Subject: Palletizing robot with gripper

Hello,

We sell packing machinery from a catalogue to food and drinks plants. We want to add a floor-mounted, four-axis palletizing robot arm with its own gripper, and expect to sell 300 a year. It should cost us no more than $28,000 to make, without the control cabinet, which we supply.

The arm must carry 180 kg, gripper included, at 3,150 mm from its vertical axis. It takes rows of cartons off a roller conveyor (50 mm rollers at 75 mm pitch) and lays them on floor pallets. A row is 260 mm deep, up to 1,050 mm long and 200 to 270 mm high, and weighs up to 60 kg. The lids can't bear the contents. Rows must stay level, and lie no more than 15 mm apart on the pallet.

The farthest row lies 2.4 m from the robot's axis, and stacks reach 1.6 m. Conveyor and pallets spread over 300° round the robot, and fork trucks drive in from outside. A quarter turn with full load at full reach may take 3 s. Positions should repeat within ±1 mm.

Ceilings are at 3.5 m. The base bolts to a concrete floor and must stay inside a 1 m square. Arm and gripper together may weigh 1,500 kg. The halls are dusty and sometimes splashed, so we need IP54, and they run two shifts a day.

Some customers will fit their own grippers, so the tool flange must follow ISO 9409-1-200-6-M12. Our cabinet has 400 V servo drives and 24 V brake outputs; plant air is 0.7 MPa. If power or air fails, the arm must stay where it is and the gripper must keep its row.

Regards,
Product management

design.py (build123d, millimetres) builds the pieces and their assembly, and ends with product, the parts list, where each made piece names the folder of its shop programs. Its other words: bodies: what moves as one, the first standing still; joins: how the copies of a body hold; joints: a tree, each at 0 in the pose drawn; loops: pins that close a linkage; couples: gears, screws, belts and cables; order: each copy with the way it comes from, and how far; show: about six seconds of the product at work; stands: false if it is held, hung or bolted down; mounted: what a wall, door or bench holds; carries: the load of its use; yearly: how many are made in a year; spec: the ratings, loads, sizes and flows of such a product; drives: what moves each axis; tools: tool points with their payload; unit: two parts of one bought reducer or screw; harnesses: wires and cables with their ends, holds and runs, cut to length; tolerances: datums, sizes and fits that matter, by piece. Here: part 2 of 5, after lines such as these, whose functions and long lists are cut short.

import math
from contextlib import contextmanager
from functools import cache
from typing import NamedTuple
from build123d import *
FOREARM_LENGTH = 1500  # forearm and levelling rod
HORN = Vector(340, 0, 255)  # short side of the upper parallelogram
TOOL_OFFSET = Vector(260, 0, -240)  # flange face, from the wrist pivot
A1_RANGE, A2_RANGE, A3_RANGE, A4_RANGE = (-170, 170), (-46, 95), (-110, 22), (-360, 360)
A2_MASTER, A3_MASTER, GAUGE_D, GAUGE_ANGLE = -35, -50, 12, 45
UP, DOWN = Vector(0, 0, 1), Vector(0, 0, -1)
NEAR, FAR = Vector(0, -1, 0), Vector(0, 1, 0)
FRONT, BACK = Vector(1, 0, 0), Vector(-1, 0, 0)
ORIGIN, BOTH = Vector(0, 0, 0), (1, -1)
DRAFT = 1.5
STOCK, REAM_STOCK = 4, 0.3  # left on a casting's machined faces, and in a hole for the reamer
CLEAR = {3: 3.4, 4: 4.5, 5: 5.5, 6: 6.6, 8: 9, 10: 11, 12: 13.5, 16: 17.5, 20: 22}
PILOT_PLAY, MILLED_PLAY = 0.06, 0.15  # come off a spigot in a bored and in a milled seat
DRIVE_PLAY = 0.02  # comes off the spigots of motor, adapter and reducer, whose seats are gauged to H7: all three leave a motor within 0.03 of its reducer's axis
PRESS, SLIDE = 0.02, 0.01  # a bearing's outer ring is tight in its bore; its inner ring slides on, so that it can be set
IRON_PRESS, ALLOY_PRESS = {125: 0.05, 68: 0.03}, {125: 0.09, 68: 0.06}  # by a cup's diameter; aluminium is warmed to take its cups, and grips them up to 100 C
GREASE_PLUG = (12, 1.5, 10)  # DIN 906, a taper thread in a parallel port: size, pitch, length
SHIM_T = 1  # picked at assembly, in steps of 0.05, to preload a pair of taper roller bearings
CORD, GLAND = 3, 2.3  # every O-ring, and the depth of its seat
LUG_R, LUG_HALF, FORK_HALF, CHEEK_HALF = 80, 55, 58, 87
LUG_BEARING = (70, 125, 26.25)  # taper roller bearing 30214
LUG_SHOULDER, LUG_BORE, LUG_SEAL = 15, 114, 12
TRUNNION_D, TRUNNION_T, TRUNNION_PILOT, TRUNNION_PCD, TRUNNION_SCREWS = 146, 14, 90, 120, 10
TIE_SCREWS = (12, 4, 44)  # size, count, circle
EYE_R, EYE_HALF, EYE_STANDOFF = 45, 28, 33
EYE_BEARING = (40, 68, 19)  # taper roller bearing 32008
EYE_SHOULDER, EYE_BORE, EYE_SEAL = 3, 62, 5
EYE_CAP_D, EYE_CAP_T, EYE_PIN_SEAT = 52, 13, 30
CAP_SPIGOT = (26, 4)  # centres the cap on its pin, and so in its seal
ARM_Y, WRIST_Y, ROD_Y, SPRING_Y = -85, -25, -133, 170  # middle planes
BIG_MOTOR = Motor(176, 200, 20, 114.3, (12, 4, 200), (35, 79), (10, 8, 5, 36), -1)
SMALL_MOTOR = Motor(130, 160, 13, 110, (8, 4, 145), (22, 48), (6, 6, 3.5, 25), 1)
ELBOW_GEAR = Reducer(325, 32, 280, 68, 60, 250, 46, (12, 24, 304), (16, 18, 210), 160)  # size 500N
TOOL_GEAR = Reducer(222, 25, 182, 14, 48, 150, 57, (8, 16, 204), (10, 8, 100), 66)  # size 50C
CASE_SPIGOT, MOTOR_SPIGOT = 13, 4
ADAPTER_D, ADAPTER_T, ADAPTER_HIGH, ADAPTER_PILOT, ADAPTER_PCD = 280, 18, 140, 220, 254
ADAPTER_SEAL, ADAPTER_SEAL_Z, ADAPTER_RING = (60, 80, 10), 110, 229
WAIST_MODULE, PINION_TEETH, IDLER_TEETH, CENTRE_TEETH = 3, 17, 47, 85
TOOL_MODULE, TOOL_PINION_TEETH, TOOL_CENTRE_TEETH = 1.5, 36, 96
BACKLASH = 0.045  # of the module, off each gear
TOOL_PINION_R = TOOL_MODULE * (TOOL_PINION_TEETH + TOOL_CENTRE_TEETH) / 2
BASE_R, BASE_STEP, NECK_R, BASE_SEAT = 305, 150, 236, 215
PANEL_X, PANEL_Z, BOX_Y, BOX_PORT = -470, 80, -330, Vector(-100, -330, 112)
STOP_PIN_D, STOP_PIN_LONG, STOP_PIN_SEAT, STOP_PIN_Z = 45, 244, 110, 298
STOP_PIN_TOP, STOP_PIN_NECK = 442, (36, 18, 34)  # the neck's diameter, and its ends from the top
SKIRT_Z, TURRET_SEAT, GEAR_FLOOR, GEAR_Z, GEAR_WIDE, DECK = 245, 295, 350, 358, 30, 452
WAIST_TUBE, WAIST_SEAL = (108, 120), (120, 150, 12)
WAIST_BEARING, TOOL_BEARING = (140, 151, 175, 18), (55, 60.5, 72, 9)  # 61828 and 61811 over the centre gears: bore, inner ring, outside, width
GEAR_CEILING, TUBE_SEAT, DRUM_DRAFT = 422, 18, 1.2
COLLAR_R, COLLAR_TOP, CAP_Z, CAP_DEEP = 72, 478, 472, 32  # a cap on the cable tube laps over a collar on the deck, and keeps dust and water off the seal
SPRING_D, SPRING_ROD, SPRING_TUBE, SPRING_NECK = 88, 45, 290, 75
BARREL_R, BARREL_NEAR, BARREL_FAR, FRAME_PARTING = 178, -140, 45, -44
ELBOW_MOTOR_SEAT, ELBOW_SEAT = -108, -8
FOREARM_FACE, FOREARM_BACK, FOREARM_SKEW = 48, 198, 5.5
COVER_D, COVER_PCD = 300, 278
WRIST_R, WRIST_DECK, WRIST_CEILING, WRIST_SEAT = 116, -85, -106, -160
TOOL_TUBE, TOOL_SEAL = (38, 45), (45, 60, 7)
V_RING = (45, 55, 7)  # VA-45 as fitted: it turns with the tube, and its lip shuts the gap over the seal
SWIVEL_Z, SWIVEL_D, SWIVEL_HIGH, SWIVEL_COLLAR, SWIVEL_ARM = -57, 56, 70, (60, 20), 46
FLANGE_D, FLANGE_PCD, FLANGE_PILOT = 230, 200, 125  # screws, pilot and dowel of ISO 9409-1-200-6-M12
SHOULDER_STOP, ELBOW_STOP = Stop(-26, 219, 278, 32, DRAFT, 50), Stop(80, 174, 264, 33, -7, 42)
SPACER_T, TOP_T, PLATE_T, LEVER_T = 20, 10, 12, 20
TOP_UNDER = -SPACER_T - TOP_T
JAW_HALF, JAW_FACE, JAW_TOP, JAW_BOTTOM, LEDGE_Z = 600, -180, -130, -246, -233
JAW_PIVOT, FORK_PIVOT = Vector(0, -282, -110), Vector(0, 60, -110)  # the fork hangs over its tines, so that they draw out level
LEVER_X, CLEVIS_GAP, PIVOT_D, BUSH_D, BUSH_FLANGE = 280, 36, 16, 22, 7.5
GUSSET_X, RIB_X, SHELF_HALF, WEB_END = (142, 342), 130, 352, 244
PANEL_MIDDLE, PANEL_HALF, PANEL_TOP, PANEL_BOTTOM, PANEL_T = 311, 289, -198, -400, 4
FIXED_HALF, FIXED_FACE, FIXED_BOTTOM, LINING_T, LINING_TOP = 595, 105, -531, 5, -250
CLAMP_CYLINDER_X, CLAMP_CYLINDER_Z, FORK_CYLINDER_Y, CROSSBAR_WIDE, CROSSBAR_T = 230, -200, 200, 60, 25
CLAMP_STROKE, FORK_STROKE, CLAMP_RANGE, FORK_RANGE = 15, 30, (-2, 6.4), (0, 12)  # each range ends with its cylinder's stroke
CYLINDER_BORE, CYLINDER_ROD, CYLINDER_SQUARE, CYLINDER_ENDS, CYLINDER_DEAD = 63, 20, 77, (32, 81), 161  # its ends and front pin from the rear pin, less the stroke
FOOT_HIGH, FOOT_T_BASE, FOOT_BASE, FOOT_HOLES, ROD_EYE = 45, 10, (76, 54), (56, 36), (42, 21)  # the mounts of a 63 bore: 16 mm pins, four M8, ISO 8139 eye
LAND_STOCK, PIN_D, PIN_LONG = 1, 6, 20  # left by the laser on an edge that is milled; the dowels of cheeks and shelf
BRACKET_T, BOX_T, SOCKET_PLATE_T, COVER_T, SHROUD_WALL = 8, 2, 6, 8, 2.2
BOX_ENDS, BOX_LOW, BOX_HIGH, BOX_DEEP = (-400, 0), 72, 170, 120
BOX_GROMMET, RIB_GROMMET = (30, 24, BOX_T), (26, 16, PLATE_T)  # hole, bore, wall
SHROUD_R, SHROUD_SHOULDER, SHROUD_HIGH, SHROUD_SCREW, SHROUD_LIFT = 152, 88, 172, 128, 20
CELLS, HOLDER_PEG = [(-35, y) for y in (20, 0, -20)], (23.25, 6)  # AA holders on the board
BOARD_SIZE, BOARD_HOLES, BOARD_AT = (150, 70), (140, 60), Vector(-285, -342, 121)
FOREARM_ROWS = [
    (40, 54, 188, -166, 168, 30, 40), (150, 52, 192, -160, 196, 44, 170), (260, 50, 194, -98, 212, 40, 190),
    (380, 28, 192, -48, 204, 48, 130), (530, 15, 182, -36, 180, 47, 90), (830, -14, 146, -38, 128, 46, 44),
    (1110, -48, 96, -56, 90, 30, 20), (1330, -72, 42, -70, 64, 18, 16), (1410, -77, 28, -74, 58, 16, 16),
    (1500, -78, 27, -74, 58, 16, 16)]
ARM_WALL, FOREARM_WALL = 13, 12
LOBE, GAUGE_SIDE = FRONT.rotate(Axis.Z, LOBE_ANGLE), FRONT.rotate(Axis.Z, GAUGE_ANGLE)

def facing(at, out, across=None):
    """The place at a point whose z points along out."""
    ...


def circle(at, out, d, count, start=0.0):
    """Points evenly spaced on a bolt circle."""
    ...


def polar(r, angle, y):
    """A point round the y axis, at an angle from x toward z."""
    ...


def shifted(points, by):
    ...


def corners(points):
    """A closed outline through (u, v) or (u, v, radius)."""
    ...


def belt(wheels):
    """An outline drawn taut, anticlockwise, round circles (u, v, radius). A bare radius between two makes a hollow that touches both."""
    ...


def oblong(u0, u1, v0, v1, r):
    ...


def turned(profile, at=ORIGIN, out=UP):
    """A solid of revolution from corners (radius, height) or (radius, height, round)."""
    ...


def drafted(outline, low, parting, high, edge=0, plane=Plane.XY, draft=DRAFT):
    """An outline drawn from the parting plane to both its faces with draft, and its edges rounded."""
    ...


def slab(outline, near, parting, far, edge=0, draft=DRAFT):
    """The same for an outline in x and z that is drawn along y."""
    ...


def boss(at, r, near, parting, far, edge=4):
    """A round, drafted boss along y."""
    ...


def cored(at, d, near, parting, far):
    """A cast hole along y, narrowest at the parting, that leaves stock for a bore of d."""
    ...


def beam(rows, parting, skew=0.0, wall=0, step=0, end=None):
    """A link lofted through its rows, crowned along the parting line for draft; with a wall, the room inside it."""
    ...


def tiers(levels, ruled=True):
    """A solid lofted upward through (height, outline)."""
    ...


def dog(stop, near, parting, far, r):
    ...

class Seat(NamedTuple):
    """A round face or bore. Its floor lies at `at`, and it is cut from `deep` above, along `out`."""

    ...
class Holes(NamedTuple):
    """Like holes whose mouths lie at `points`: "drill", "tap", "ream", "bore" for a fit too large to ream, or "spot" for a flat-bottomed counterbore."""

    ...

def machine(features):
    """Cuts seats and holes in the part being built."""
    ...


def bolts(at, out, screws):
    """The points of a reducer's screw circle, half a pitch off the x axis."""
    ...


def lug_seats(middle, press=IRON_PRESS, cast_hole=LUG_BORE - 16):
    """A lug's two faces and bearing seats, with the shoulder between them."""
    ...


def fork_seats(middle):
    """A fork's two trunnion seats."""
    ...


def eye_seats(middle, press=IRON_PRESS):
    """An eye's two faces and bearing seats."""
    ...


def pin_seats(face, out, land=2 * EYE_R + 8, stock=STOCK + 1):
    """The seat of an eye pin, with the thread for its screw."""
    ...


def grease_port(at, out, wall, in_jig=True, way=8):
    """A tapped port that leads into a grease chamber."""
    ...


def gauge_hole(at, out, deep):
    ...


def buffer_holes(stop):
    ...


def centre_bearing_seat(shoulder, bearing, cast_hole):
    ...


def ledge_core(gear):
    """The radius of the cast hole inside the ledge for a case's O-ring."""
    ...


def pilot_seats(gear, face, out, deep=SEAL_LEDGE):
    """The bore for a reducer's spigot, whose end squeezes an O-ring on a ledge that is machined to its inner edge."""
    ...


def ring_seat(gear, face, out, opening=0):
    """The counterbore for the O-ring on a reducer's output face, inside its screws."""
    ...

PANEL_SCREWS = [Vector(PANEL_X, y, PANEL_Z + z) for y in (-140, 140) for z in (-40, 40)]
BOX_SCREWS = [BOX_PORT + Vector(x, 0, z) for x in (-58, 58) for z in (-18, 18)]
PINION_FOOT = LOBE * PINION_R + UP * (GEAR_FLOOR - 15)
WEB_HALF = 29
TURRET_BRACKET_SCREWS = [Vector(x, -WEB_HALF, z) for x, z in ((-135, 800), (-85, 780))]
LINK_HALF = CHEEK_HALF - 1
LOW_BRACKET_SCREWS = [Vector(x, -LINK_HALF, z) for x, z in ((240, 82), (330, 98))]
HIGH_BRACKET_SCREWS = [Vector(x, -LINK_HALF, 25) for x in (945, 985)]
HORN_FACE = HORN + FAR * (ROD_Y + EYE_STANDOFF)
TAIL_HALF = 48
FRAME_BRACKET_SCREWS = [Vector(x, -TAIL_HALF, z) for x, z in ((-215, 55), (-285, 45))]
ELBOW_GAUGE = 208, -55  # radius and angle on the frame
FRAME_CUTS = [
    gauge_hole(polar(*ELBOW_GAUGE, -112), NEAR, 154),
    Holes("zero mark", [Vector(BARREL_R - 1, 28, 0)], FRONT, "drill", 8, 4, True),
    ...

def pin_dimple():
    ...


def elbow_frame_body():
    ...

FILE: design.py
def elbow_frame_room():
    ledge = ledge_core(ELBOW_GEAR)
    with BuildPart() as room:
        add(turned([(0, -84), (160, -84, 8), (160, -42, 8), (ledge, -40), (ledge, ELBOW_SEAT + STOCK), (165, ELBOW_SEAT + STOCK), (166, BARREL_FAR),
                    (163, BARREL_FAR + 60), (0, BARREL_FAR + 60)], ORIGIN, FAR))
        add(slab(belt([(-64, -166, 22), (38, -178, 22), (0, -100, 50)]), -79, -63, -43, 6))
        add(slab(belt([(90, 60, 60), (150, 112, 50)]), -82, -70, -58, 6))
    return room.part


def make_elbow_frame():
    with BuildPart() as frame:
        add(elbow_frame_body())
        add(elbow_frame_room(), mode=Mode.SUBTRACT)
        machine(FRAME_CUTS)
    return frame.part


# ================================================================ forearm and levelling rod
FOREARM_END = Vector(FOREARM_LENGTH, WRIST_Y, 0)
FOREARM_PARTING = WRIST_Y + FOREARM_LENGTH * math.tan(math.radians(FOREARM_SKEW))
FOREARM_SEAT, DOG_PARTING = ELBOW_SEAT + ELBOW_GEAR.output, FOREARM_PARTING - 5
FOREARM_PAD = Vector(443, 15, 2)
ROOT_PAD, MIDDLE_PAD, TIP_PAD = Vector(240, 198, -14), Vector(712, 167, 42), Vector(1320, 78, -20)  # they carry the harness on the far face
FOREARM_CLIPS, FOREARM_EARTH = shifted([ROOT_PAD, TIP_PAD], UP * 4), ROOT_PAD + Vector(0, -0.5, -14)
FOREARM_BRACKET_SCREWS = [MIDDLE_PAD + UP * (12 * side) for side in BOTH]
WINDOW_R, WINDOW_HALF, MIDDLE_WINDOW = 34, 32, (808, 38, -5)  # x, z, slant
HARNESS_WINDOWS = {(400, 20, 5): (103.5, 2.5), (1130, 8, -5): (73, -7.5)}  # how far the wall's middle lies from the parting, and its angle to it
FOREARM_PORT = FAR * (FOREARM_SEAT + 33), FAR  # old grease leaves behind the reducer, under the cover
FOREARM_CUTS = [
    *grease_port(*FOREARM_PORT, 33),
    *buffer_holes(ELBOW_STOP),
    gauge_hole(polar(ELBOW_GAUGE[0], ELBOW_GAUGE[1] - A3_MASTER, FOREARM_FACE), NEAR, 20),
    Seat("hub face", FAR * FOREARM_FACE, NEAR, 356, STOCK + 1),
    Seat("carrier seat", FAR * FOREARM_SEAT, NEAR, ELBOW_GEAR.carrier, FOREARM_SEAT - FOREARM_FACE, 0, 1),
    ring_seat(ELBOW_GEAR, FAR * FOREARM_SEAT, NEAR),
    Holes("carrier screws", bolts(FAR * FOREARM_SEAT, NEAR, ELBOW_GEAR.carrier_screws), NEAR, "drill", CLEAR[16], 32),
    Seat("cover face", FAR * FOREARM_BACK, FAR, 360, STOCK + 2, 240),
    Holes("spot faces", bolts(FAR * (FOREARM_SEAT + 34), FAR, ELBOW_GEAR.carrier_screws), FAR, "spot", 32, 7),
    Holes("cover screws", circle(FAR * FOREARM_BACK, FAR, COVER_PCD, 6, 30), FAR, "tap", 6, 14),
    Holes("earth spot face", [FOREARM_EARTH + FAR * 0.5], FAR, "spot", 14, 0.5),
    Holes("clip, bracket and earth screws", [*FOREARM_CLIPS, *FOREARM_BRACKET_SCREWS, FOREARM_EARTH], FAR, "tap", 6, 14),
    Holes("option pad", circle(FOREARM_PAD, NEAR, 34, 3, 30), NEAR, "tap", 6, 26),
    Holes("option holes", [Vector(x, y, z) for x, y, z in ((722, -6, 8), (722, -6, 60), (1365, -79, -30), (1365, -79, 0), (1365, -79, 30))], NEAR, "tap", 6, 21),
    Holes("bevel holes", [Vector(x, y, z) for x, y, z in ((385, 36, 110), (425, 33, 110), (385, 50, 150), (425, 49, 150))], NEAR, "tap", 6, 24),
    *lug_seats(FOREARM_END, ALLOY_PRESS, 80)]


@cache
def forearm_body():
    with BuildPart() as body:
        add(beam(FOREARM_ROWS, FOREARM_PARTING, FOREARM_SKEW))
        add(turned([(0, FOREARM_FACE - STOCK), (170, FOREARM_FACE - STOCK, 6), (196, FOREARM_PARTING, 180), (168, FOREARM_BACK + STOCK, 8), (0, FOREARM_BACK + STOCK)], ORIGIN, FAR))
        add(turned([(0, -LUG_HALF - 3), (LUG_R - 3, -LUG_HALF - 3, 2), (LUG_R + 5, 0, 80), (LUG_R - 3, LUG_HALF + 3, 2), (0, LUG_HALF + 3)], FOREARM_END, FAR))
        add(turned([(0, -65), (56, -65), (47, 0), (56, 65), (0, 65)], FOREARM_END, FAR), mode=Mode.SUBTRACT)
        add(dog(ELBOW_STOP, -38, DOG_PARTING, 150, 24))
        add(dog(ELBOW_STOP._replace(inner=130, outer=230, half=36), FOREARM_FACE + 1, DOG_PARTING, 140, 12))  # ties it to the hub
        for pad, out in ((ROOT_PAD, FAR), (MIDDLE_PAD, FAR), (TIP_PAD, FAR), (FOREARM_PAD, NEAR)):
            add(turned([(0, 0), (27, 0, 2), (35, -46), (0, -46)], pad, out))
    return body.part


def window_place(x, z, slant, wall=0, angle=0):
    """A window's middle on the parting, or in the wall beyond it."""
    return Pos(x, FOREARM_PARTING - x * math.tan(math.radians(FOREARM_SKEW)), z) * Rot(0, 0, -FOREARM_SKEW) * Pos(0, wall, 0) * Rot(0, 0, angle) * Rot(0, -slant, 0)


def window_outline(grown=0):
    return belt([(side * WINDOW_HALF, 0, WINDOW_R + grown) for side in (-1, 1)])


def forearm_windows():
    """The window in the near face, and three in the far face for the core and the harness."""
    spots = [(MIDDLE_WINDOW, NEAR), *((spot, FAR) for spot in (MIDDLE_WINDOW, *HARNESS_WINDOWS))]  # those in the far face
    return [window_place(*spot) * slab(window_outline(), min(0, 150 * out.Y), 0, max(0, 150 * out.Y)) for spot, out in spots]


@cache
def forearm_room():
    with BuildPart() as room:
        add(beam(FOREARM_ROWS, FOREARM_PARTING, FOREARM_SKEW, FOREARM_WALL, end=FOREARM_LENGTH - LUG_R + 4))
        add(turned([(0, FOREARM_FACE), (160, FOREARM_FACE), (160, FOREARM_BACK), (0, FOREARM_BACK)], ORIGIN, FAR), mode=Mode.SUBTRACT)
        add(turned([(0, FOREARM_SEAT + 33), (166, FOREARM_SEAT + 33, 10), (166, FOREARM_BACK - 24, 10), (126, FOREARM_BACK - 22), (126, FOREARM_BACK + STOCK),
                    (116, FOREARM_BACK + 60), (0, FOREARM_BACK + 60)], ORIGIN, FAR))
        with Locations(Rot(0, -ELBOW_STOP.angle, 0)):  # the dog's root is hollow
            add([slab(oblong(190, 248, -29, 29, 14), 30, DOG_PARTING, 134, 2, -ELBOW_STOP.draft), slab(oblong(140, 215, -20, 20, 8), 90, DOG_PARTING, 132, 2)])
        add(forearm_windows())
    return room.part


def make_forearm():
    with BuildPart() as forearm:
        add(forearm_body())
        add(forearm_room(), mode=Mode.SUBTRACT)
        machine(FOREARM_CUTS)
    return forearm.part


ROD_CUTS = [*eye_seats(ORIGIN, ALLOY_PRESS), *eye_seats(FRONT * FOREARM_LENGTH, ALLOY_PRESS)]
ROD_OVERRUN, ROD_GAP = 5, 3  # a hollow in the rod's far side clears the wrist's trunnion while A3 crushes its upper buffer: degrees, clearance


@cache
def levelling_rod_body():
    end = FOREARM_LENGTH
    with BuildPart() as body:
        add(slab(belt([(0, 0, 41), (90, -333, -300), (end - 90, -333, -300), (end, 0, 41), (end - 90, 333, -300), (90, 333, -300)]), -22, 0, 16, 4))
        for y0, y1 in ((-23, -13), (17, 9)):  # fluted on both sides
            add(slab(belt([(72, 0, 23), (end - 72, 0, 23)]), min(y0, y1), y0, max(y0, y1), 4, 12), mode=Mode.SUBTRACT)
        trunnion = FRONT * end - HORN.rotate(Axis.Y, A3_RANGE[1] + ROD_OVERRUN)
        add(boss(trunnion, TRUNNION_D / 2 + ROD_GAP, WRIST_Y - CHEEK_HALF - TRUNNION_T - ROD_GAP - ROD_Y, 17, 22, 3), mode=Mode.SUBTRACT)
        for eye in (ORIGIN, FRONT * end):
            add(boss(eye, EYE_R, -EYE_HALF - 3, 0, EYE_HALF + 3))
            add(cored(eye, EYE_BORE, -35, 0, 35), mode=Mode.SUBTRACT)
    return body.part


def make_levelling_rod():
    with BuildPart() as rod:
        add(levelling_rod_body())
        machine(ROD_CUTS)
    return rod.part


# ================================================================ wrist housing
WRIST_AXIS = FRONT * TOOL_OFFSET.X
TOOL_MOTOR = WRIST_AXIS + FAR * TOOL_PINION_R + UP * WRIST_DECK
HORN_BACK = -63
HORN_RIB_FOOT = 236  # where the back of the horn's rib meets the deck
SHELF_FACE = TOOL_PINION_R + 70
HORN_CLIP = Vector(322, HORN_BACK, 198)
WRIST_BRACKET_SCREWS = [WRIST_AXIS + Vector(x, SHELF_FACE, -122) for x in (-28, 28)]
WRIST_PORT = WRIST_AXIS + Vector(WRIST_R, 0, -123), FRONT
TOOL_BEARING_TOP = WRIST_AXIS + UP * (WRIST_CEILING + TOOL_BEARING[3])
TOOL_SEAL_TOP = TOOL_BEARING_TOP + UP * (1 + TOOL_SEAL[2])
SWIVEL_PIN = WRIST_AXIS + Vector(-SWIVEL_ARM, 0, WRIST_DECK)  # keeps the swivel's housing from turning
WRIST_CUTS = [
    *grease_port(*WRIST_PORT, 34),
    gauge_hole(WRIST_AXIS + GAUGE_SIDE * WRIST_R + UP * (WRIST_SEAT + 14), GAUGE_SIDE, 14),
    *fork_seats(FAR * WRIST_Y), *pin_seats(HORN_FACE, NEAR, 130, 12),
    Seat("reducer face", WRIST_AXIS + UP * WRIST_SEAT, DOWN, 2 * WRIST_R + 8, STOCK + 2, 2 * ledge_core(TOOL_GEAR)),
    *pilot_seats(TOOL_GEAR, WRIST_AXIS + UP * WRIST_SEAT, DOWN, 15),
    centre_bearing_seat(TOOL_BEARING_TOP, TOOL_BEARING, 50),
    Seat("bearing relief", TOOL_BEARING_TOP + UP, DOWN, 66, 1, 50),
    Seat("tube seal seat", TOOL_SEAL_TOP, DOWN, TOOL_SEAL[1], TOOL_SEAL[2], 44, 0.5),
    Holes("reducer screws", bolts(WRIST_AXIS + UP * WRIST_SEAT, DOWN, TOOL_GEAR.case_screws), DOWN, "tap", 8, 17),
    Seat("motor face", TOOL_MOTOR, UP, 176, STOCK + 4, 60),
    Seat("V-ring land", WRIST_AXIS + UP * WRIST_DECK, UP, V_RING[1] + 16, STOCK + 1, 50),
    Holes("swivel pin's spot face", [SWIVEL_PIN + UP * (STOCK + 1)], UP, "spot", 16, STOCK + 1),
    Holes("swivel pin", [SWIVEL_PIN], UP, "ream", 8, 13),
    Seat("motor pilot", TOOL_MOTOR + DOWN * (MOTOR_SPIGOT + GLAND), UP, SMALL_MOTOR.pilot, MOTOR_SPIGOT + GLAND, 60, 0.5),
    Holes("motor screws", bolts(TOOL_MOTOR, UP, SMALL_MOTOR.screws), UP, "tap", 8, 14),
    Holes("bracket screws", WRIST_BRACKET_SCREWS, FAR, "tap", 8, 15),
    Holes("clip screw", [HORN_CLIP], FAR, "tap", 6, 14, True)]


def wrist_horn():
    return slab(belt([(0, 0, LUG_R + 3), (205, -42, 66), (HORN.X, HORN.Z, EYE_R), 330]), WRIST_Y - CHEEK_HALF + 1, 0, 0, 6)


@cache
def wrist_housing_body():
    face, x = WRIST_Y - CHEEK_HALF, TOOL_OFFSET.X
    with BuildPart() as body:
        add(turned([(0, WRIST_SEAT - 9), (WRIST_R, WRIST_SEAT - 9), (WRIST_R, -100, 30), (WRIST_R - 8, -76), (0, -76)], WRIST_AXIS))  # gear case
        add(tiers([(-104, Pos(x, 0) * Wire.make_circle(WRIST_R - 4)), (-16, Pos(x + 22, 0) * Wire.make_circle(WRIST_R - 6))]))  # flared guard
        add(slab(oblong(x - 140, x + 140, WRIST_SEAT - 5.5, -18, 0), -130, 0, 130, draft=1.2), mode=Mode.INTERSECT)
        add(wrist_horn())
        add(slab(belt([(276, -30, 6), (296, -25, 7), 8, (281, -6, 7)]), face + 7, 0, 0))  # blends the horn into the guard's rim
        add(slab(belt([(0, 0, LUG_R + 2), (205, -62, 45)]), -1, -1, WRIST_Y + CHEEK_HALF - 2, 6))  # far cheek
        add(boss(ORIGIN, LUG_R - 1, face - STOCK, 0, WRIST_Y + CHEEK_HALF + STOCK, 2))
        add(slab(oblong(x - 70, x + 70, -148, WRIST_DECK + 7, 8), 0, 0, SHELF_FACE, 6, 1.1))  # motor shelf
        add(slab(belt([(108, 52, 14), 104, (88, -64, 14), (206, -42, 47), (296, 176, 18), 350]), face - 6, face - 6, face + 13, 4, 15), mode=Mode.SUBTRACT)
        add(slab(belt([(272, 52, 14), (282, 84, 14)]), face + 3, face + 15, face + 15, 2, 10))  # pad at the pocket's edge
        add(slab(belt([(140, -42, 30), (202, -42, 30)]), face - 6, face - 6, -60), mode=Mode.SUBTRACT)  # window
        add([cored(ORIGIN, TRUNNION_PILOT, -120, 0, 70), pin_dimple()], mode=Mode.SUBTRACT)
    return body.part


@cache
def wrist_housing_room():
    x, floor, ledge = TOOL_OFFSET.X, WRIST_DECK + STOCK, ledge_core(TOOL_GEAR)
    gap = [(-130, -140), (92, -140), (92, floor, 8), (HORN_RIB_FOOT, floor, 10), (332, 160, 10), (240, 176, 20), (240, 340), (-130, 340)]
    with BuildPart() as room:
        add(tiers([(floor - 1, belt([(x + 10, 0, 80), (x + 16, 30, 62)])), (-10, belt([(x + 40, 0, 80), (x + 40, 32, 62)]))]))  # well behind the guard
        add(wrist_horn().split(upright(HORN_BACK)), mode=Mode.SUBTRACT)  # the rib behind the horn runs on through the well to the deck
        add(slab(corners(gap), WRIST_Y - FORK_HALF, 0, WRIST_Y + FORK_HALF))
        add(slab(oblong(220, 420, -20, 338, 10), HORN_BACK, 0, WRIST_Y + FORK_HALF - 1))
        add(boss(HORN, 34, HORN_BACK - 8, HORN_BACK, -32), mode=Mode.SUBTRACT)  # backs the eye pin's seat and takes its screw
        add(slab(oblong(x - 92, x + 92, floor - 2, 20, 10), 1, 1, 200, draft=1.1))  # the motor's room
        add(turned([(0, -215), (ledge, -210), (ledge, WRIST_SEAT + 24), (87, WRIST_SEAT + 32), (87, WRIST_CEILING, 6),
                    (25, WRIST_CEILING), (25, -70), (0, -70)], WRIST_AXIS))  # gear chamber
        add(drafted(belt([(x, 50, 44), (x, TOOL_PINION_R, 42)]), -136, -136, WRIST_CEILING - 1))
        add(turned([(0, -30), (32, -30), (32, 15), (0, 15)], TOOL_MOTOR))
    return room.part


def make_wrist_housing():
    with BuildPart() as wrist:
        add(wrist_housing_body())
        add(wrist_housing_room(), mode=Mode.SUBTRACT)
        machine(WRIST_CUTS)
    return wrist.part


# ================================================================ motor adapter and spring eye
ADAPTER_SCREWS, JACK_HOLES = circle(UP * ADAPTER_T, UP, ADAPTER_PCD, 8, 22.5), circle(UP * ADAPTER_T, UP, 2 * SHROUD_SCREW, 2)
ADAPTER_PORT = Vector(0, -90, 50), NEAR.rotate(Axis.X, -DRAFT)  # grease inlet
ADAPTER_CUTS = [
    Holes("grease plug", ADAPTER_PORT[:1], ADAPTER_PORT[1], "tap", GREASE_PLUG[0], 16, True, GREASE_PLUG[1]),
    Seat("spigot end", DOWN * 8, DOWN, ADAPTER_PILOT + 10, STOCK, 150),
    Seat("seating face", ORIGIN, DOWN, ADAPTER_D + 6, 8, 0, 0, ADAPTER_PILOT - DRIVE_PLAY),
    Seat("O-ring groove", UP * GLAND, DOWN, ADAPTER_RING + 7, GLAND, 0, 0, ADAPTER_RING - 1),
    Seat("motor face", UP * ADAPTER_HIGH, UP, 250, STOCK + 1, 90),
    Seat("motor pilot", UP * (ADAPTER_HIGH - 8), UP, BIG_MOTOR.pilot, 8, 90, 0.5),
    Seat("seal land", UP * ADAPTER_SEAL_Z, UP, 92, STOCK, 56),
    Seat("seal seat", UP * (ADAPTER_SEAL_Z - ADAPTER_SEAL[2]), UP, ADAPTER_SEAL[1], ADAPTER_SEAL[2], 56, 1),
    Holes("motor screws", bolts(UP * ADAPTER_HIGH, UP, BIG_MOTOR.screws), UP, "tap", 12, 24),
    Holes("spot faces", shifted(ADAPTER_SCREWS + JACK_HOLES, UP * 3), UP, "spot", 20, 3),
    Holes("jack holes", JACK_HOLES, UP, "tap", 6, ADAPTER_T + 3),
    Holes("plate screws", ADAPTER_SCREWS, UP, "drill", CLEAR[10], ADAPTER_T + 4)]

@cache
def motor_adapter_body():
    half, top = BIG_MOTOR.square / 2, ADAPTER_HIGH + STOCK
    with BuildPart() as body:
        add(turned([(0, -11), (113, -11), (114, -3), (ADAPTER_D / 2 - 0.3, -3), (ADAPTER_D / 2, 8), (ADAPTER_D / 2 - 0.3, ADAPTER_T + 2, 2), (0, ADAPTER_T + 2)]))
        add(drafted(oblong(-half - 3, half + 3, -half - 3, half + 3, 22), 8, 8, top))
        fillet(body.edges().filter_by_position(Axis.Z, ADAPTER_T + 1.9, ADAPTER_T + 2.1).filter_by(lambda e: e.length < 200), 6)
    return body.part


def motor_adapter_room():
    with BuildPart() as room:
        add(turned([(0, -60), (84, -60), (86, -11), (74, 30), (34, 31), (34, ADAPTER_SEAL_Z + 3), (64, ADAPTER_SEAL_Z + 3, 4), (64, ADAPTER_HIGH - 14, 4),
                    (52, ADAPTER_HIGH - 12), (53, ADAPTER_HIGH + STOCK), (51, ADAPTER_HIGH + 50), (0, ADAPTER_HIGH + 50)]))
        add(drafted(oblong(-78, 78, -78, 78, 30), 16, 32, ADAPTER_SEAL_Z - 15, 8))
    return room.part


def make_motor_adapter():
    with BuildPart() as adapter:
        add(motor_adapter_body())
        add(motor_adapter_room(), mode=Mode.SUBTRACT)
        machine(ADAPTER_CUTS)
    return adapter.part


SPRING_EYE_CUTS = [*eye_seats(ORIGIN), Seat("collar", UP * SPRING_NECK, UP, 104, STOCK + 3), Holes("spring stud", [UP * SPRING_NECK], UP, "tap", 20, 22)]


@cache
def spring_eye_body():
    with BuildPart() as body:
        add(slab(corners([(-EYE_R, 66), (-EYE_R, -EYE_R, EYE_R - 1), (EYE_R, -EYE_R, EYE_R - 1), (EYE_R, 66)]), -18, 0, 18, 4))
        add(boss(ORIGIN, EYE_R - 1, -EYE_HALF - 3, 0, EYE_HALF + 3, 2))
        add(turned([(0, 36), (22, 40), (26, 48), (50, 58, 4), (50, SPRING_NECK + 6), (0, SPRING_NECK + 6)]))
        add(slab(oblong(-60, 60, -60, SPRING_NECK + STOCK, 0), -60, 0, 60), mode=Mode.INTERSECT)
        add(cored(ORIGIN, EYE_BORE, -35, 0, 35), mode=Mode.SUBTRACT)
    return body.part


def make_spring_eye():
    with BuildPart() as eye:
        add(spring_eye_body())
        machine(SPRING_EYE_CUTS)
    return eye.part


# ================================================================ turned pieces
class Round(NamedTuple):
    """A turned piece along z from 0: steps of (diameter, end) outside and inside. Outer corners and mouths are chamfered."""

    outside: list
    inside: list
    chamfer: float = 0.5
    cone: float = 0  # the diameter at the top of a 20 degree lead-in for a seal's lip (DIN 3760)

    def side(self, steps, way):
        """The corners (radius, z) of the outside (way 1) or the inside (-1), from z = 0 upward."""
        points, start, c = [], 0, self.chamfer
        for k, (d, end) in enumerate(steps):
            proud = [d > 0 and (j not in range(len(steps)) or way > 0 and d > steps[j][0]) for j in (k - 1, k + 1)]
            points += [(d / 2 - way * c, start), (d / 2, start + c)] if proud[0] else [(d / 2, start)]
            points += [(d / 2, end - c), (d / 2 - way * c, end)] if proud[1] else [(d / 2, end)]
            start = end
        if self.cone and way > 0:
            points[-2:] = [(d / 2, end - (d - self.cone) / 2 / math.tan(math.radians(20))), (self.cone / 2, end)]
        return points

    def solid(self):
        return turned(self.side(self.outside, 1) + self.side(self.inside or [(0, self.outside[-1][1])], -1)[::-1])


BEARING_BACK = LUG_SHOULDER + LUG_BEARING[2] + SHIM_T
TRUNNION_OUT = CHEEK_HALF + TRUNNION_T
TRUNNION = Round([(TRUNNION_D, TRUNNION_T), (TRUNNION_PILOT - PILOT_PLAY, TRUNNION_OUT - BEARING_BACK), (LUG_BEARING[0] - SLIDE, TRUNNION_OUT)],
                 [(68, 36), (0, TRUNNION_OUT)], 1)
TRUNNION_PORT = UP * TRUNNION.inside[0][1], DOWN  # leads between the two bearings; its thread takes a puller too
TRUNNION_OUTLET = TRUNNION_OUT - 9  # a pair's grease outlets face opposite ways, so that one fills and the other vents
TRUNNION_CUTS = [Holes("counterbores", circle(ORIGIN, DOWN, TRUNNION_PCD, TRUNNION_SCREWS), DOWN, "spot", 14, 8.5),
                 Holes("screw holes", circle(UP * 8.5, DOWN, TRUNNION_PCD, TRUNNION_SCREWS), DOWN, "drill", CLEAR[8], TRUNNION_T - 8),
                 *grease_port(*TRUNNION_PORT, TRUNNION_OUTLET - TRUNNION_PORT[0].Z + 4, False),
                 Holes("grease outlet", [Vector(0, LUG_BEARING[0] / 2, TRUNNION_OUTLET)], FAR, "drill", 6, LUG_BEARING[0] / 2, True)]
TIE_THREADS = Holes("tie screws", bolts(UP * TRUNNION_OUT, UP, TIE_SCREWS), UP, "tap", TIE_SCREWS[0], 20, True)
TIE_HOLES = Holes("tie screws", bolts(*TRUNNION_PORT, TIE_SCREWS), DOWN, "drill", CLEAR[TIE_SCREWS[0]], TRUNNION_OUT - TRUNNION_PORT[0].Z + 1)
EYE_BACK = EYE_SHOULDER + EYE_BEARING[2]
EYE_PIN_LONG = EYE_PIN_SEAT + EYE_STANDOFF + EYE_BACK + SHIM_T
EYE_PIN = Round([(EYE_BEARING[0] - 0.02, EYE_PIN_SEAT), (EYE_CAP_D, EYE_PIN_SEAT + EYE_STANDOFF - EYE_BACK), (EYE_BEARING[0] - SLIDE, EYE_PIN_LONG)],
                [(CLEAR[12], EYE_PIN_LONG - CAP_SPIGOT[1] - 1), (CAP_SPIGOT[0], EYE_PIN_LONG)])
EYE_CAP = Round([(CAP_SPIGOT[0] - 0.03, CAP_SPIGOT[1]), (EYE_CAP_D, CAP_SPIGOT[1] + EYE_CAP_T)], [(CLEAR[12], CAP_SPIGOT[1] + 4), (20, CAP_SPIGOT[1] + EYE_CAP_T)])
WAIST_TUBE_LONG, TOOL_TUBE_LONG = CAP_Z + CAP_DEEP - BASE_SEAT + TUBE_SEAT, SWIVEL_Z - WRIST_SEAT + TOOL_GEAR.output + TUBE_SEAT
WAIST_TUBE_BLANK = Round([(WAIST_TUBE[1] - MILLED_PLAY, WAIST_TUBE_LONG)], [(WAIST_TUBE[0], WAIST_TUBE_LONG)], 1, 114)
TOOL_TUBE_BLANK = Round([(TOOL_TUBE[1] - PILOT_PLAY, TOOL_TUBE_LONG)], [(TOOL_TUBE[0], TOOL_TUBE_LONG)], cone=41.5)
TUBE_CAP = Round([(2 * COLLAR_R + 16, 15), (WAIST_TUBE[1] + 20, CAP_DEEP + 6)], [(2 * COLLAR_R + 6, 10), (WAIST_TUBE[1], CAP_DEEP), (WAIST_TUBE[0] - 2, CAP_DEEP + 6)], 1.5)
TUBE_CAP_CUTS = [Holes("set screws", [way * (WAIST_TUBE[1] / 2 + 10) + UP * 20], way, "tap", 6, 13) for way in (BACK, FAR)]
FLANGE_T = WRIST_SEAT - TOOL_GEAR.output - TOOL_OFFSET.Z
FLANGE = Round([(FLANGE_D, 24), (166, FLANGE_T + 4)], [(FLANGE_PILOT, 8), (TOOL_TUBE[0], FLANGE_T - TUBE_SEAT), (TOOL_TUBE[1], FLANGE_T - GLAND),
                                                       (TOOL_GEAR.ring + 2 * CORD, FLANGE_T), (TOOL_GEAR.carrier, FLANGE_T + 4)])
FLANGE_SCREWS, FLANGE_DOWEL = circle(ORIGIN, UP, FLANGE_PCD, 6), FAR * (FLANGE_PCD / 2)
FLANGE_DRAIN, DRAIN_SIDE = TOOL_TUBE[1] / 2 + 7.5, FRONT.rotate(Axis.Z, 135)  # old grease leaves under the reducer
FLANGE_PORT = DRAIN_SIDE * (FLANGE_D / 2) + UP * 15, DRAIN_SIDE
FLANGE_CUTS = [Holes("tool screws", FLANGE_SCREWS, DOWN, "tap", 12, 28),
               *grease_port(*FLANGE_PORT, FLANGE_D / 2 - FLANGE_DRAIN + 3.5),
               Holes("grease drain", [DRAIN_SIDE * FLANGE_DRAIN + UP * (FLANGE_T - GLAND)], UP, "drill", 6, 15, True),
               gauge_hole(GAUGE_SIDE * (FLANGE_D / 2) + UP * 12, GAUGE_SIDE, 14),
               Holes("dowel hole", [FLANGE_DOWEL], DOWN, "ream", 12, 14),
               Holes("counterbores", bolts(UP * 8, DOWN, TOOL_GEAR.carrier_screws), DOWN, "spot", 17, 11),
               Holes("carrier screws", bolts(UP * 19, DOWN, TOOL_GEAR.carrier_screws), DOWN, "drill", CLEAR[10], FLANGE_T - 18)]
GRIPPER_DOWELS = [FLANGE_DOWEL, -FLANGE_DOWEL]  # both pin the top plate to the adapter, and the first goes on into the flange
DOWEL_POSITION = PILOT_PLAY / 2  # the position tolerance of the flange dowel's hole to the pilot, in flange and adapter each
SPACER = Round([(FLANGE_D, SPACER_T), (FLANGE_PILOT - PILOT_PLAY, SPACER_T + 6)], [(40, SPACER_T + 6)])
SPACER_CUTS = [Holes("tool screws", shifted(FLANGE_SCREWS, UP * SPACER_T), UP, "drill", CLEAR[12], SPACER_T + 1),
               Holes("dowel holes", shifted(GRIPPER_DOWELS, UP * SPACER_T), UP, "ream", 12, SPACER_T + 1)]
BUSH = Round([(34, BUSH_FLANGE), (BUSH_D + 0.04, BUSH_FLANGE + 9.5)], [(PIVOT_D + 0.08, BUSH_FLANGE + 9.5)])
SLEEVE_GAP, SLEEVE_WEB = 10, 26  # from a motor's flange to the sleeve on its shaft; under the axial screw's head
PINION_LONG = DECK + ADAPTER_HIGH - SLEEVE_GAP - PINION_FOOT.Z
PINION_FACE = (GEAR_Z - PINION_FOOT.Z - 2, GEAR_Z - PINION_FOOT.Z + GEAR_WIDE + 2)
KEYWAY_DEEP = 48


def sleeve_bore(long):
    """The inside of a shaft that is keyed and screwed onto a large motor."""
    floor = long + SLEEVE_GAP - BIG_MOTOR.shaft[1]
    return [(16, floor - SLEEVE_WEB), (CLEAR[8], floor), (BIG_MOTOR.shaft[0], long)]


WAIST_PINION = Round([(25 + PRESS, 15), (30, PINION_FACE[0]), (WAIST_MODULE * (PINION_TEETH + 2), PINION_FACE[1]), (42, PINION_LONG - 85), (ADAPTER_SEAL[0], PINION_LONG)], sleeve_bore(PINION_LONG))
IDLER_BLANK = Round([(WAIST_MODULE * (IDLER_TEETH + 2), GEAR_WIDE)], [(42 - PRESS, 12), (37, GEAR_WIDE - 12), (42 - PRESS, GEAR_WIDE)])
IDLER_PIN = Round([(20.04, 20), (26, 20 + GEAR_Z - GEAR_FLOOR), (20 - SLIDE, 19.5 + GEAR_Z - GEAR_FLOOR + GEAR_WIDE)], [])
STOP_PIN_BLANK = Round([(STOP_PIN_D - 0.5, STOP_PIN_NECK[1]), STOP_PIN_NECK[::2], (STOP_PIN_D - PILOT_PLAY, STOP_PIN_LONG)], [])
STOP_PIN_CUTS = [Holes("puller thread", [ORIGIN], DOWN, "tap", 10, 15)]
IDLER_SPACER = Round([(26, GEAR_WIDE - 24)], [(20.2, GEAR_WIDE - 24)], 0.3)
IDLER_PIN_CUTS = [Holes("end screw", [UP * IDLER_PIN.outside[-1][1]], UP, "tap", 8, 17)]
TOOL_PINION = Round([(TOOL_MODULE * (TOOL_PINION_TEETH + 2), 18), (42, SMALL_MOTOR.shaft[1] - SLEEVE_GAP)], [(SMALL_MOTOR.shaft[0], SMALL_MOTOR.shaft[1] - SLEEVE_GAP)])
TOOL_PINION_CUTS = [Holes("set screw", [Vector(0, 21, 28)], FAR, "tap", 6, 13)]


def tooth_gaps(module, teeth, low, high):
    """What a hob takes from a spur gear's blank: 20 degree involute gaps, with a tooth on +x."""
    pitch, angle = module * teeth / 2, math.radians(20)
    base, root, tip = pitch * math.cos(angle), pitch - 1.25 * module, pitch + 1.1 * module
    involute = lambda r: math.sqrt(max(r / base, 1) ** 2 - 1) - math.acos(min(base / r, 1))
    half = lambda r: (math.pi / 2 + BACKLASH) / teeth + involute(r) - involute(pitch)
    start = max(base, root)
    one, other = ([Vector(r * math.cos(half(r)), side * r * math.sin(half(r)), low) for r in (root, start, (start + tip) / 2, tip)] for side in (1, -1))
    edges = [Edge.make_three_point_arc(*one[1:]), Edge.make_three_point_arc(*other[1:]), Edge.make_line(one[0], other[0]),
             Edge.make_three_point_arc(one[3], (tip, 0, low), other[3])]
    edges += [Edge.make_line(*flank[:2]) for flank in (one, other) if base > root]
    gap = Solid.extrude(Face(Wire(edges)), UP * (high - low))
    return [Rot(0, 0, 360 * (k + 0.5) / teeth) * gap for k in range(teeth)]


def keyway_top(motor):
    return motor.shaft[0] / 2 + motor.key[1] - motor.key[2] + 0.3


def keyway(motor, low, high):
    with Locations((0, 0, low)):
        Box(keyway_top(motor), motor.key[0], high - low, align=(Align.MIN, Align.CENTER, Align.MIN), mode=Mode.SUBTRACT)


def round_piece(blank, cuts=()):
    with BuildPart() as piece:
        add(blank.solid())
        machine(cuts)
    return piece.part


def make_trunnion():
    return round_piece(TRUNNION, [*TRUNNION_CUTS, TIE_THREADS])


def make_far_trunnion():
    return round_piece(TRUNNION, [*TRUNNION_CUTS, TIE_HOLES])


def make_eye_pin():
    return round_piece(EYE_PIN)


def make_eye_cap():
    return round_piece(EYE_CAP)


def make_waist_tube():
    return round_piece(WAIST_TUBE_BLANK)


def make_tube_cap():
    return round_piece(TUBE_CAP, TUBE_CAP_CUTS)


def make_tool_tube():
    return round_piece(TOOL_TUBE_BLANK)


def make_tool_flange():
    return round_piece(FLANGE, FLANGE_CUTS)


def make_gripper_adapter():
    return round_piece(SPACER, SPACER_CUTS)


def make_lever_bush():
    return round_piece(BUSH)


def make_idler_pin():
    return round_piece(IDLER_PIN, IDLER_PIN_CUTS)


def make_stop_pin():
    return round_piece(STOP_PIN_BLANK, STOP_PIN_CUTS)


def make_idler_spacer():
    return round_piece(IDLER_SPACER)


def make_waist_pinion():
    with BuildPart() as pinion:
        add(WAIST_PINION.solid())
        add(tooth_gaps(WAIST_MODULE, PINION_TEETH, *PINION_FACE), mode=Mode.SUBTRACT)
        keyway(BIG_MOTOR, PINION_LONG - KEYWAY_DEEP, PINION_LONG)
    return pinion.part


def make_idler_gear():
    with BuildPart() as gear:
        add(IDLER_BLANK.solid())
        add(tooth_gaps(WAIST_MODULE, IDLER_TEETH, 0, GEAR_WIDE), mode=Mode.SUBTRACT)
    return gear.part


def make_tool_pinion():
    with BuildPart() as pinion:
        add(TOOL_PINION.solid())
        add(tooth_gaps(TOOL_MODULE, TOOL_PINION_TEETH, 0, TOOL_PINION.outside[0][1]), mode=Mode.SUBTRACT)
        keyway(SMALL_MOTOR, 0, TOOL_PINION.outside[-1][1])
        machine(TOOL_PINION_CUTS)
    return pinion.part


# ================================================================ plates and sheet
class Plate(NamedTuple):
    """A flat piece: its outline and openings on a plane, its thickness along that plane's normal, and what is drilled afterwards."""

    plane: Plane
    thick: float
    outline: Wire
    openings: list = ()  # (u, v, diameter)
    drilled: list = ()
    windows: list = ()  # outlines
    lands: list = ()  # edges that are milled square, each from (u, v) to (u, v) with the plate on its right
    pivot: float = 0  # a bore on the plane's origin, finished in one set-up with the lands


class Fold(NamedTuple):
    """A right-angled bend of a plate, toward its normal (way 1) or away (-1), with an inner radius of `radius`."""

    start: tuple  # where the flat ends, on the side that has the flange to its right
    end: tuple
    leg: float
    radius: float
    way: int = 1


def plate_piece(plate, folds=()):
    with BuildPart() as piece:
        with BuildSketch(plate.plane):
            add(Face(plate.outline))
            for u, v, d in plate.openings:
                with Locations((u, v)):
                    Circle(d / 2, mode=Mode.SUBTRACT)
            for window in plate.windows:
                add(Face(window), mode=Mode.SUBTRACT)
            if plate.pivot:
                Circle(plate.pivot / 2, mode=Mode.SUBTRACT)
        extrude(amount=plate.thick, dir=plate.plane.z_dir)
        for fold in folds:
            start, end = (plate.plane.from_local_coords((*p, plate.thick * (fold.way < 0))) for p in fold[:2])
            along, t, r = end - start, plate.thick, fold.radius
            with BuildSketch(Plane(start, x_dir=along.cross(plate.plane.z_dir), z_dir=along * -fold.way)):
                add(Face(corners([(-1, 0), (r + t, 0, r + t), (r + t, r + t + fold.leg), (r, r + t + fold.leg), (r, t, r), (-1, t)])))
            extrude(amount=along.length, dir=along.normalized())
        machine(plate.drilled)
    return piece.part


def upright(y):
    """The plane of x and z at y; a plate on it grows toward the near side."""
    return Plane.XZ.offset(-y)


def crosswise(thick):
    """The plane of y and z for a plate that is centred on x = 0."""
    return Plane.YZ.offset(-thick / 2)


def mirrored(points):
    """A whole outline from its right half."""
    return [*points, *((-u, *rest) for u, *rest in points[::-1])]


def through(points, size, axes="XZ"):
    """Clearance holes for screws at points."""
    return [(getattr(p, axes[0]), getattr(p, axes[1]), CLEAR[size]) for p in points]


SOCKETS = [Vector(PANEL_X - SOCKET_PLATE_T, y, PANEL_Z + z) for y, z in ((-48, -30), (48, -30), (-48, 24), (48, 24), (-100, -30), (100, -30), (100, 24))]  # X1 to X7
SOCKET_FLANGE, SOCKET_BODY = (28, 3, 32), 20  # M23 receptacle: its flange's square, thickness and screw circle, and what passes the plate
SOCKET_SCREWS = [p for socket in SOCKETS[:-1] for p in circle(socket, BACK, SOCKET_FLANGE[2], 4, 45)]
BASE_BRACKET_SCREWS = [Vector(PANEL_X, 0, PANEL_Z + z) for z in (-8, 24)]
BOND_SCREWS = [Vector(PANEL_X, y, PANEL_Z + 24) for y in (-84, -108)]  # the earth wires of rear link and forearm start here
SOCKET_PLATE = Plate(Plane.YZ.offset(PANEL_X - SOCKET_PLATE_T), SOCKET_PLATE_T, oblong(-158, 158, PANEL_Z - 64, PANEL_Z + 58, 8),
                     through(PANEL_SCREWS, 6, "YZ") + through(BASE_BRACKET_SCREWS, 8, "YZ") + [(p.Y, p.Z, SOCKET_BODY + 0.4) for p in SOCKETS[:-1]],
                     [Holes("air bulkhead", SOCKETS[-1:], BACK, "tap", 20, SOCKET_PLATE_T + 4), Holes("socket screws", SOCKET_SCREWS, BACK, "tap", 3, SOCKET_PLATE_T + 2),
                      Holes("earth screws", BOND_SCREWS, FRONT, "tap", 6, SOCKET_PLATE_T + 3)])
BASE_CLIP = Vector(-150, 21, 34)  # on an arm of the socket plate, so that it is closed outside the base
BASE_KNEE = BASE_CLIP.Z + 2 * BRACKET_T
BASE_BRACKET = Plate(Plane.YZ.offset(PANEL_X), BRACKET_T, corners([(-30, BASE_KNEE), (30, BASE_KNEE), (30, PANEL_Z + 38, 8), (-30, PANEL_Z + 38, 8)]), (),
                     [Holes("plate screws", BASE_BRACKET_SCREWS, BACK, "tap", 8, BRACKET_T + 3), Holes("clip screw", [BASE_CLIP], UP, "tap", 6, BRACKET_T + 3)])
BASE_BRACKET_FOLDS = [Fold((-30, BASE_KNEE), (30, BASE_KNEE), BASE_CLIP.X - PANEL_X - 12, 2 * BRACKET_T)]
COVER_CLIP = Vector(-30, FOREARM_BACK + COVER_T, -20)
COVER_SCREWS = circle(FAR * (FOREARM_BACK + COVER_T), FAR, COVER_PCD, 6, 30)
HUB_COVER = Plate(upright(FOREARM_BACK + COVER_T), COVER_T, Wire.make_circle(COVER_D / 2), through(COVER_SCREWS, 6), [Holes("clip screw", [COVER_CLIP], FAR, "tap", 6, COVER_T + 3)])
INNER_POST = Vector(MIDDLE_WINDOW[0], MIDDLE_PAD.Y, MIDDLE_PAD.Z)  # holds a clip inside the forearm, whose screw is reached through the near window
FOREARM_BRACKET = Plate(upright(MIDDLE_PAD.Y + BRACKET_T), BRACKET_T, oblong(MIDDLE_PAD.X - 14, INNER_POST.X + 14, MIDDLE_PAD.Z - 22, MIDDLE_PAD.Z + 22, 8),
                        through(FOREARM_BRACKET_SCREWS, 6), [Holes("post", [INNER_POST], NEAR, "tap", 6, BRACKET_T + 3)])
TURRET_CLIPS = [Vector(-128, -WEB_HALF, 692), Vector(-225, -WEB_HALF, 694)]
TURRET_BRACKET = Plate(upright(-WEB_HALF), BRACKET_T, corners([(-65, 815, 12), (-155, 815, 12), (-155, 745, 30), (-242, 707, 12), (-242, 652, 12), (-110, 652, 12), (-65, 750, 30)]),
                       through(TURRET_BRACKET_SCREWS, 8), [Holes("clip screws", TURRET_CLIPS, FAR, "tap", 6, BRACKET_T + 3)])
LOW_CLIP, HIGH_CLIP = Vector(150, -LINK_HALF, 322), Vector(990, -LINK_HALF, 272)
LINK_EARTH = Vector(995, -LINK_HALF, 160)
LOW_BRACKET = Plate(upright(-LINK_HALF), BRACKET_T, corners([(222, 62, 10), (348, 78, 10), (345, 300, 30), (272, 468, 14), (228, 468, 14), (118, 330, 14), (130, 282, 14), (215, 262, 30)]),
                    through(LOW_BRACKET_SCREWS, 8) + [(262, 335, 50)], [Holes("clip screw", [LOW_CLIP], FAR, "tap", 6, BRACKET_T + 3)])
HIGH_BRACKET = Plate(upright(-LINK_HALF), BRACKET_T, corners([(930, 8, 10), (1000, 8, 10), (1018, 240, 20), (1030, 310, 8), (968, 315, 8), (966, 235, 10), (985, 215, 10), (975, 110, 30), (930, 60, 20)]),
                     through(HIGH_BRACKET_SCREWS, 8), [Holes("clip and earth screws", [HIGH_CLIP, LINK_EARTH], FAR, "tap", 6, BRACKET_T + 3)])
FRAME_SHELF = 135
FRAME_KNEE = FRAME_SHELF - 3 * BRACKET_T
FRAME_CLIPS = [Vector(-318, 8, FRAME_SHELF), Vector(-208, 85, FRAME_SHELF)]
FRAME_BRACKET = Plate(upright(-TAIL_HALF), BRACKET_T, corners([(-330, FRAME_KNEE), (-330, 85, 10), (-298, 28, 10), (-196, 38, 10), (-172, 90, 10), (-172, FRAME_KNEE)]),
                      through(FRAME_BRACKET_SCREWS, 8), [Holes("clip screws", FRAME_CLIPS, UP, "tap", 6, BRACKET_T + 3)])
FRAME_BRACKET_FOLDS = [Fold((-172, FRAME_KNEE), (-330, FRAME_KNEE), 132, 2 * BRACKET_T, -1)]
WRIST_CLIP, WRIST_KNEE = WRIST_AXIS + Vector(-75, SHELF_FACE + BRACKET_T, -72), 308
TOOL_SOCKETS = [Vector(WRIST_KNEE + 3 * BRACKET_T, WRIST_CLIP.Y + 42, z) for z in (-120, -85)]  # signals and air for the gripper
WRIST_BRACKET = Plate(upright(WRIST_CLIP.Y), BRACKET_T, corners([(215, -140, 8), (WRIST_KNEE, -140), (WRIST_KNEE, -65), (240, -65, 20), (205, -38, 8), (168, -38, 8), (168, -90, 8)]),
                      through(WRIST_BRACKET_SCREWS, 8), [Holes("clip screw", [WRIST_CLIP], FAR, "tap", 6, BRACKET_T + 3), Holes("sockets", TOOL_SOCKETS, FRONT, "tap", 20, BRACKET_T + 4)])
WRIST_BRACKET_FOLDS = [Fold((WRIST_KNEE, -140), (WRIST_KNEE, -65), 46, 2 * BRACKET_T, -1)]

BOARD_POST, CLINCH_NUT = (3, 4.2, BOX_Y - BOARD_AT.Y), (4, 5.4, 7.9)  # thread, shank, and length or body
BOARD_POSTS = [Vector(BOARD_AT.X + i * BOARD_HOLES[0] / 2, BOX_Y, BOARD_AT.Z + j * BOARD_HOLES[1] / 2) for i in (1, -1) for j in (1, -1)]
LID_SCREWS = [Vector(x, BOX_Y - 14, BOX_HIGH) for x in (-370, -200, -30)]
BOX_FLAT = (BOX_ENDS[0] + 2 * BOX_T, BOX_ENDS[1] - 2 * BOX_T, BOX_LOW + 2 * BOX_T, BOX_HIGH - 3 * BOX_T)
BATTERY_BOX = Plate(upright(BOX_Y), BOX_T, oblong(*BOX_FLAT, 0), through(BOX_SCREWS, 6) + [(BOX_PORT.X, BOX_PORT.Z, BOX_GROMMET[0])],
                    [Holes("board posts", BOARD_POSTS, FAR, "drill", BOARD_POST[1], 4), Holes("clinch nuts", shifted(LID_SCREWS, DOWN * BOX_T), UP, "drill", CLINCH_NUT[1], 4)])
BATTERY_BOX_FOLDS = [Fold((BOX_FLAT[1], BOX_FLAT[3]), (BOX_FLAT[0], BOX_FLAT[3]), 20, BOX_T),
                     Fold((BOX_FLAT[0], BOX_FLAT[2]), (BOX_FLAT[1], BOX_FLAT[2]), BOX_DEEP - 3 * BOX_T, BOX_T),
                     Fold((BOX_FLAT[1], BOX_FLAT[2]), (BOX_FLAT[1], BOX_FLAT[3]), BOX_DEEP - 3 * BOX_T, BOX_T),
                     Fold((BOX_FLAT[0], BOX_FLAT[3]), (BOX_FLAT[0], BOX_FLAT[2]), BOX_DEEP - 3 * BOX_T, BOX_T)]
LID_FLAT = (*BOX_ENDS, BOX_LOW, BOX_HIGH - 2 * BOX_T)
BOX_LID = Plate(upright(BOX_Y - BOX_DEEP + BOX_T), BOX_T, oblong(*LID_FLAT, 0), (), [Holes("lid screws", LID_SCREWS, UP, "drill", CLEAR[4], 3)])
BOX_LID_FOLDS = [Fold((LID_FLAT[1], LID_FLAT[3]), (LID_FLAT[0], LID_FLAT[3]), BOX_DEEP - 2 * BOX_T - 1, BOX_T, -1)]


def make_socket_plate():
    return plate_piece(SOCKET_PLATE)


def make_base_bracket():
    return plate_piece(BASE_BRACKET, BASE_BRACKET_FOLDS)


def make_hub_cover():
    return plate_piece(HUB_COVER)


def make_turret_bracket():
    return plate_piece(TURRET_BRACKET)


def make_low_bracket():
    return plate_piece(LOW_BRACKET)


def make_high_bracket():
    return plate_piece(HIGH_BRACKET)


def make_frame_bracket():
    return plate_piece(FRAME_BRACKET, FRAME_BRACKET_FOLDS)


def make_forearm_bracket():
    return plate_piece(FOREARM_BRACKET)


def make_wrist_bracket():
    return plate_piece(WRIST_BRACKET, WRIST_BRACKET_FOLDS)


def make_battery_box():
    return plate_piece(BATTERY_BOX, BATTERY_BOX_FOLDS)


def make_box_lid():
    return plate_piece(BOX_LID, BOX_LID_FOLDS)


def make_battery_board():
    with BuildPart() as board:
        with BuildSketch():
            Rectangle(*BOARD_SIZE)
            with GridLocations(*BOARD_HOLES, 2, 2):
                Circle(1.6, mode=Mode.SUBTRACT)
            with Locations(*((x + i * HOLDER_PEG[0], y - i * HOLDER_PEG[1]) for x, y in CELLS for i in (1, -1))):
                Circle(1.32, mode=Mode.SUBTRACT)
        extrude(amount=1.6)
    return board.part


SHROUD_CUTS = [Holes("screws", [Vector(x, 0, SHROUD_SHOULDER + SHROUD_WALL) for x in (SHROUD_SCREW, -SHROUD_SCREW)], UP, "drill", CLEAR[6], 4)]


def shroud_form(wall, past=0):
    """The shape inside the waist motor's shroud, grown by a wall and run on past both rims."""
    square = lambda half, r: oblong(-half - wall, half + wall, -half - wall, half + wall, r + wall)
    slope = past / (SHROUD_HIGH - SHROUD_SHOULDER)
    with BuildPart() as form:
        add(turned([(0, -past), (SHROUD_R + wall + 5 * slope, -past), (SHROUD_R - 5 + wall, SHROUD_SHOULDER + wall, 11 + wall), (0, SHROUD_SHOULDER + wall)]))
        add(tiers([(SHROUD_SHOULDER, square(114, 62)), (SHROUD_HIGH + past, square(93 - 21 * slope, 22 - 40 * slope))]))
    return form.part


def make_motor_shroud():
    with BuildPart() as shroud:
        add(shroud_form(SHROUD_WALL))
        add(shroud_form(0, 2), mode=Mode.SUBTRACT)
        machine(SHROUD_CUTS)
    return shroud.part


# ================================================================ gripper
JAW_BACK, FIXED_BACK, CHEEK_X = JAW_FACE + PLATE_T, FIXED_FACE + PLATE_T, (CLEVIS_GAP + PLATE_T) / 2
CHEEK_SCREWS = [Vector(0, y, TOP_UNDER - JAW_PIVOT.Z) for y in (36, 80)]
CHEEK_DOWEL = sum(CHEEK_SCREWS, ORIGIN) / 2
CHEEK_PLACES = [Pos(pivot + FRONT * (i * LEVER_X + j * CHEEK_X)) * Rot(0, 0, turn) for pivot, turn in ((JAW_PIVOT, 0), (FORK_PIVOT, 180)) for i in BOTH for j in BOTH]
CHEEK_DOWELS, CHEEK_LAND = [(place * Pos(CHEEK_DOWEL)).position for place in CHEEK_PLACES], [(y, CHEEK_DOWEL.Z) for y in (22, 94)]
CLEVIS_CHEEK = Plate(crosswise(PLATE_T), PLATE_T, corners([(-40, 14, 40), (-32, -36, 30), (22, -36, 36), (94, 50, 10), *CHEEK_LAND[::-1]]), (),
                     [Holes("screws", CHEEK_SCREWS, UP, "tap", 6, 18), Holes("dowel", [CHEEK_DOWEL], UP, "ream", PIN_D, 13)], lands=[CHEEK_LAND], pivot=PIVOT_D)
WEB_SCREWS = [Vector(x, JAW_FACE + PLATE_T / 2, TOP_UNDER) for x in (-200, 0, 200)]
FRAME_WEB = Plate(upright(JAW_BACK), PLATE_T, oblong(-WEB_END, WEB_END, -106, TOP_UNDER, 2), [(x, -80, 26) for x in (-70, 0, 70)], [Holes("screws", WEB_SCREWS, UP, "tap", 6, 18)])
RIB_SCREWS, RIB_END_SCREWS, RIB_PORT = [Vector(0, y, TOP_UNDER) for y in (-140, 70)], [Vector(0, FIXED_FACE, z) for z in (-70, -130)], Vector(0, -60, -80)
FRAME_RIB = Plate(crosswise(PLATE_T), PLATE_T, corners([(JAW_BACK, TOP_UNDER), (JAW_BACK, -95, 5), (20, -145, 30), (FIXED_FACE, -145), (FIXED_FACE, TOP_UNDER)]), [(RIB_PORT.Y, RIB_PORT.Z, RIB_GROMMET[0])],
                  [Holes("top screws", RIB_SCREWS, UP, "tap", 6, 18), Holes("end screws", RIB_END_SCREWS, FAR, "tap", 6, 18)])
FIXED_SCREWS = [Vector(x, FIXED_FACE + PLATE_T / 2, TOP_UNDER) for x in (-290, -190, -70, 70, 190, 290)]
VALVES = Vector(370, FIXED_FACE, -160)
VALVE_SCREWS = [VALVES + Vector(x, 0, 8) for x in (80, 135)]
CLAMP_FEET = [[Vector(i * CLAMP_CYLINDER_X, y, CLAMP_CYLINDER_Z) for i in BOTH] for y in (FIXED_FACE, JAW_BACK + PANEL_T)]
CROSSBAR_TOP = TOP_UNDER - 2 * FOOT_HIGH - CYLINDER_DEAD - 2 * FORK_STROKE  # the fork is shut when its cylinder is right out
FORK_FEET = [Vector(0, FORK_CYLINDER_Y, z) for z in (TOP_UNDER, CROSSBAR_TOP)]
HOSE_WINDOW = VALVES + Vector(34, 0, 30)
PLATE_CLIP = Vector(LEVER_X, -105, TOP_UNDER)
LINING_SCREWS = [Vector(i * x, FIXED_FACE, -400) for x in (160, 292) for i in BOTH]


def foot_screws(out, *feet):
    return [(facing(at, out) * Pos(i * FOOT_HOLES[0] / 2, j * FOOT_HOLES[1] / 2)).position for at in feet for i in BOTH for j in BOTH]


def either_side(points, x):
    return [p + FRONT * (side * x) for side in BOTH for p in points]
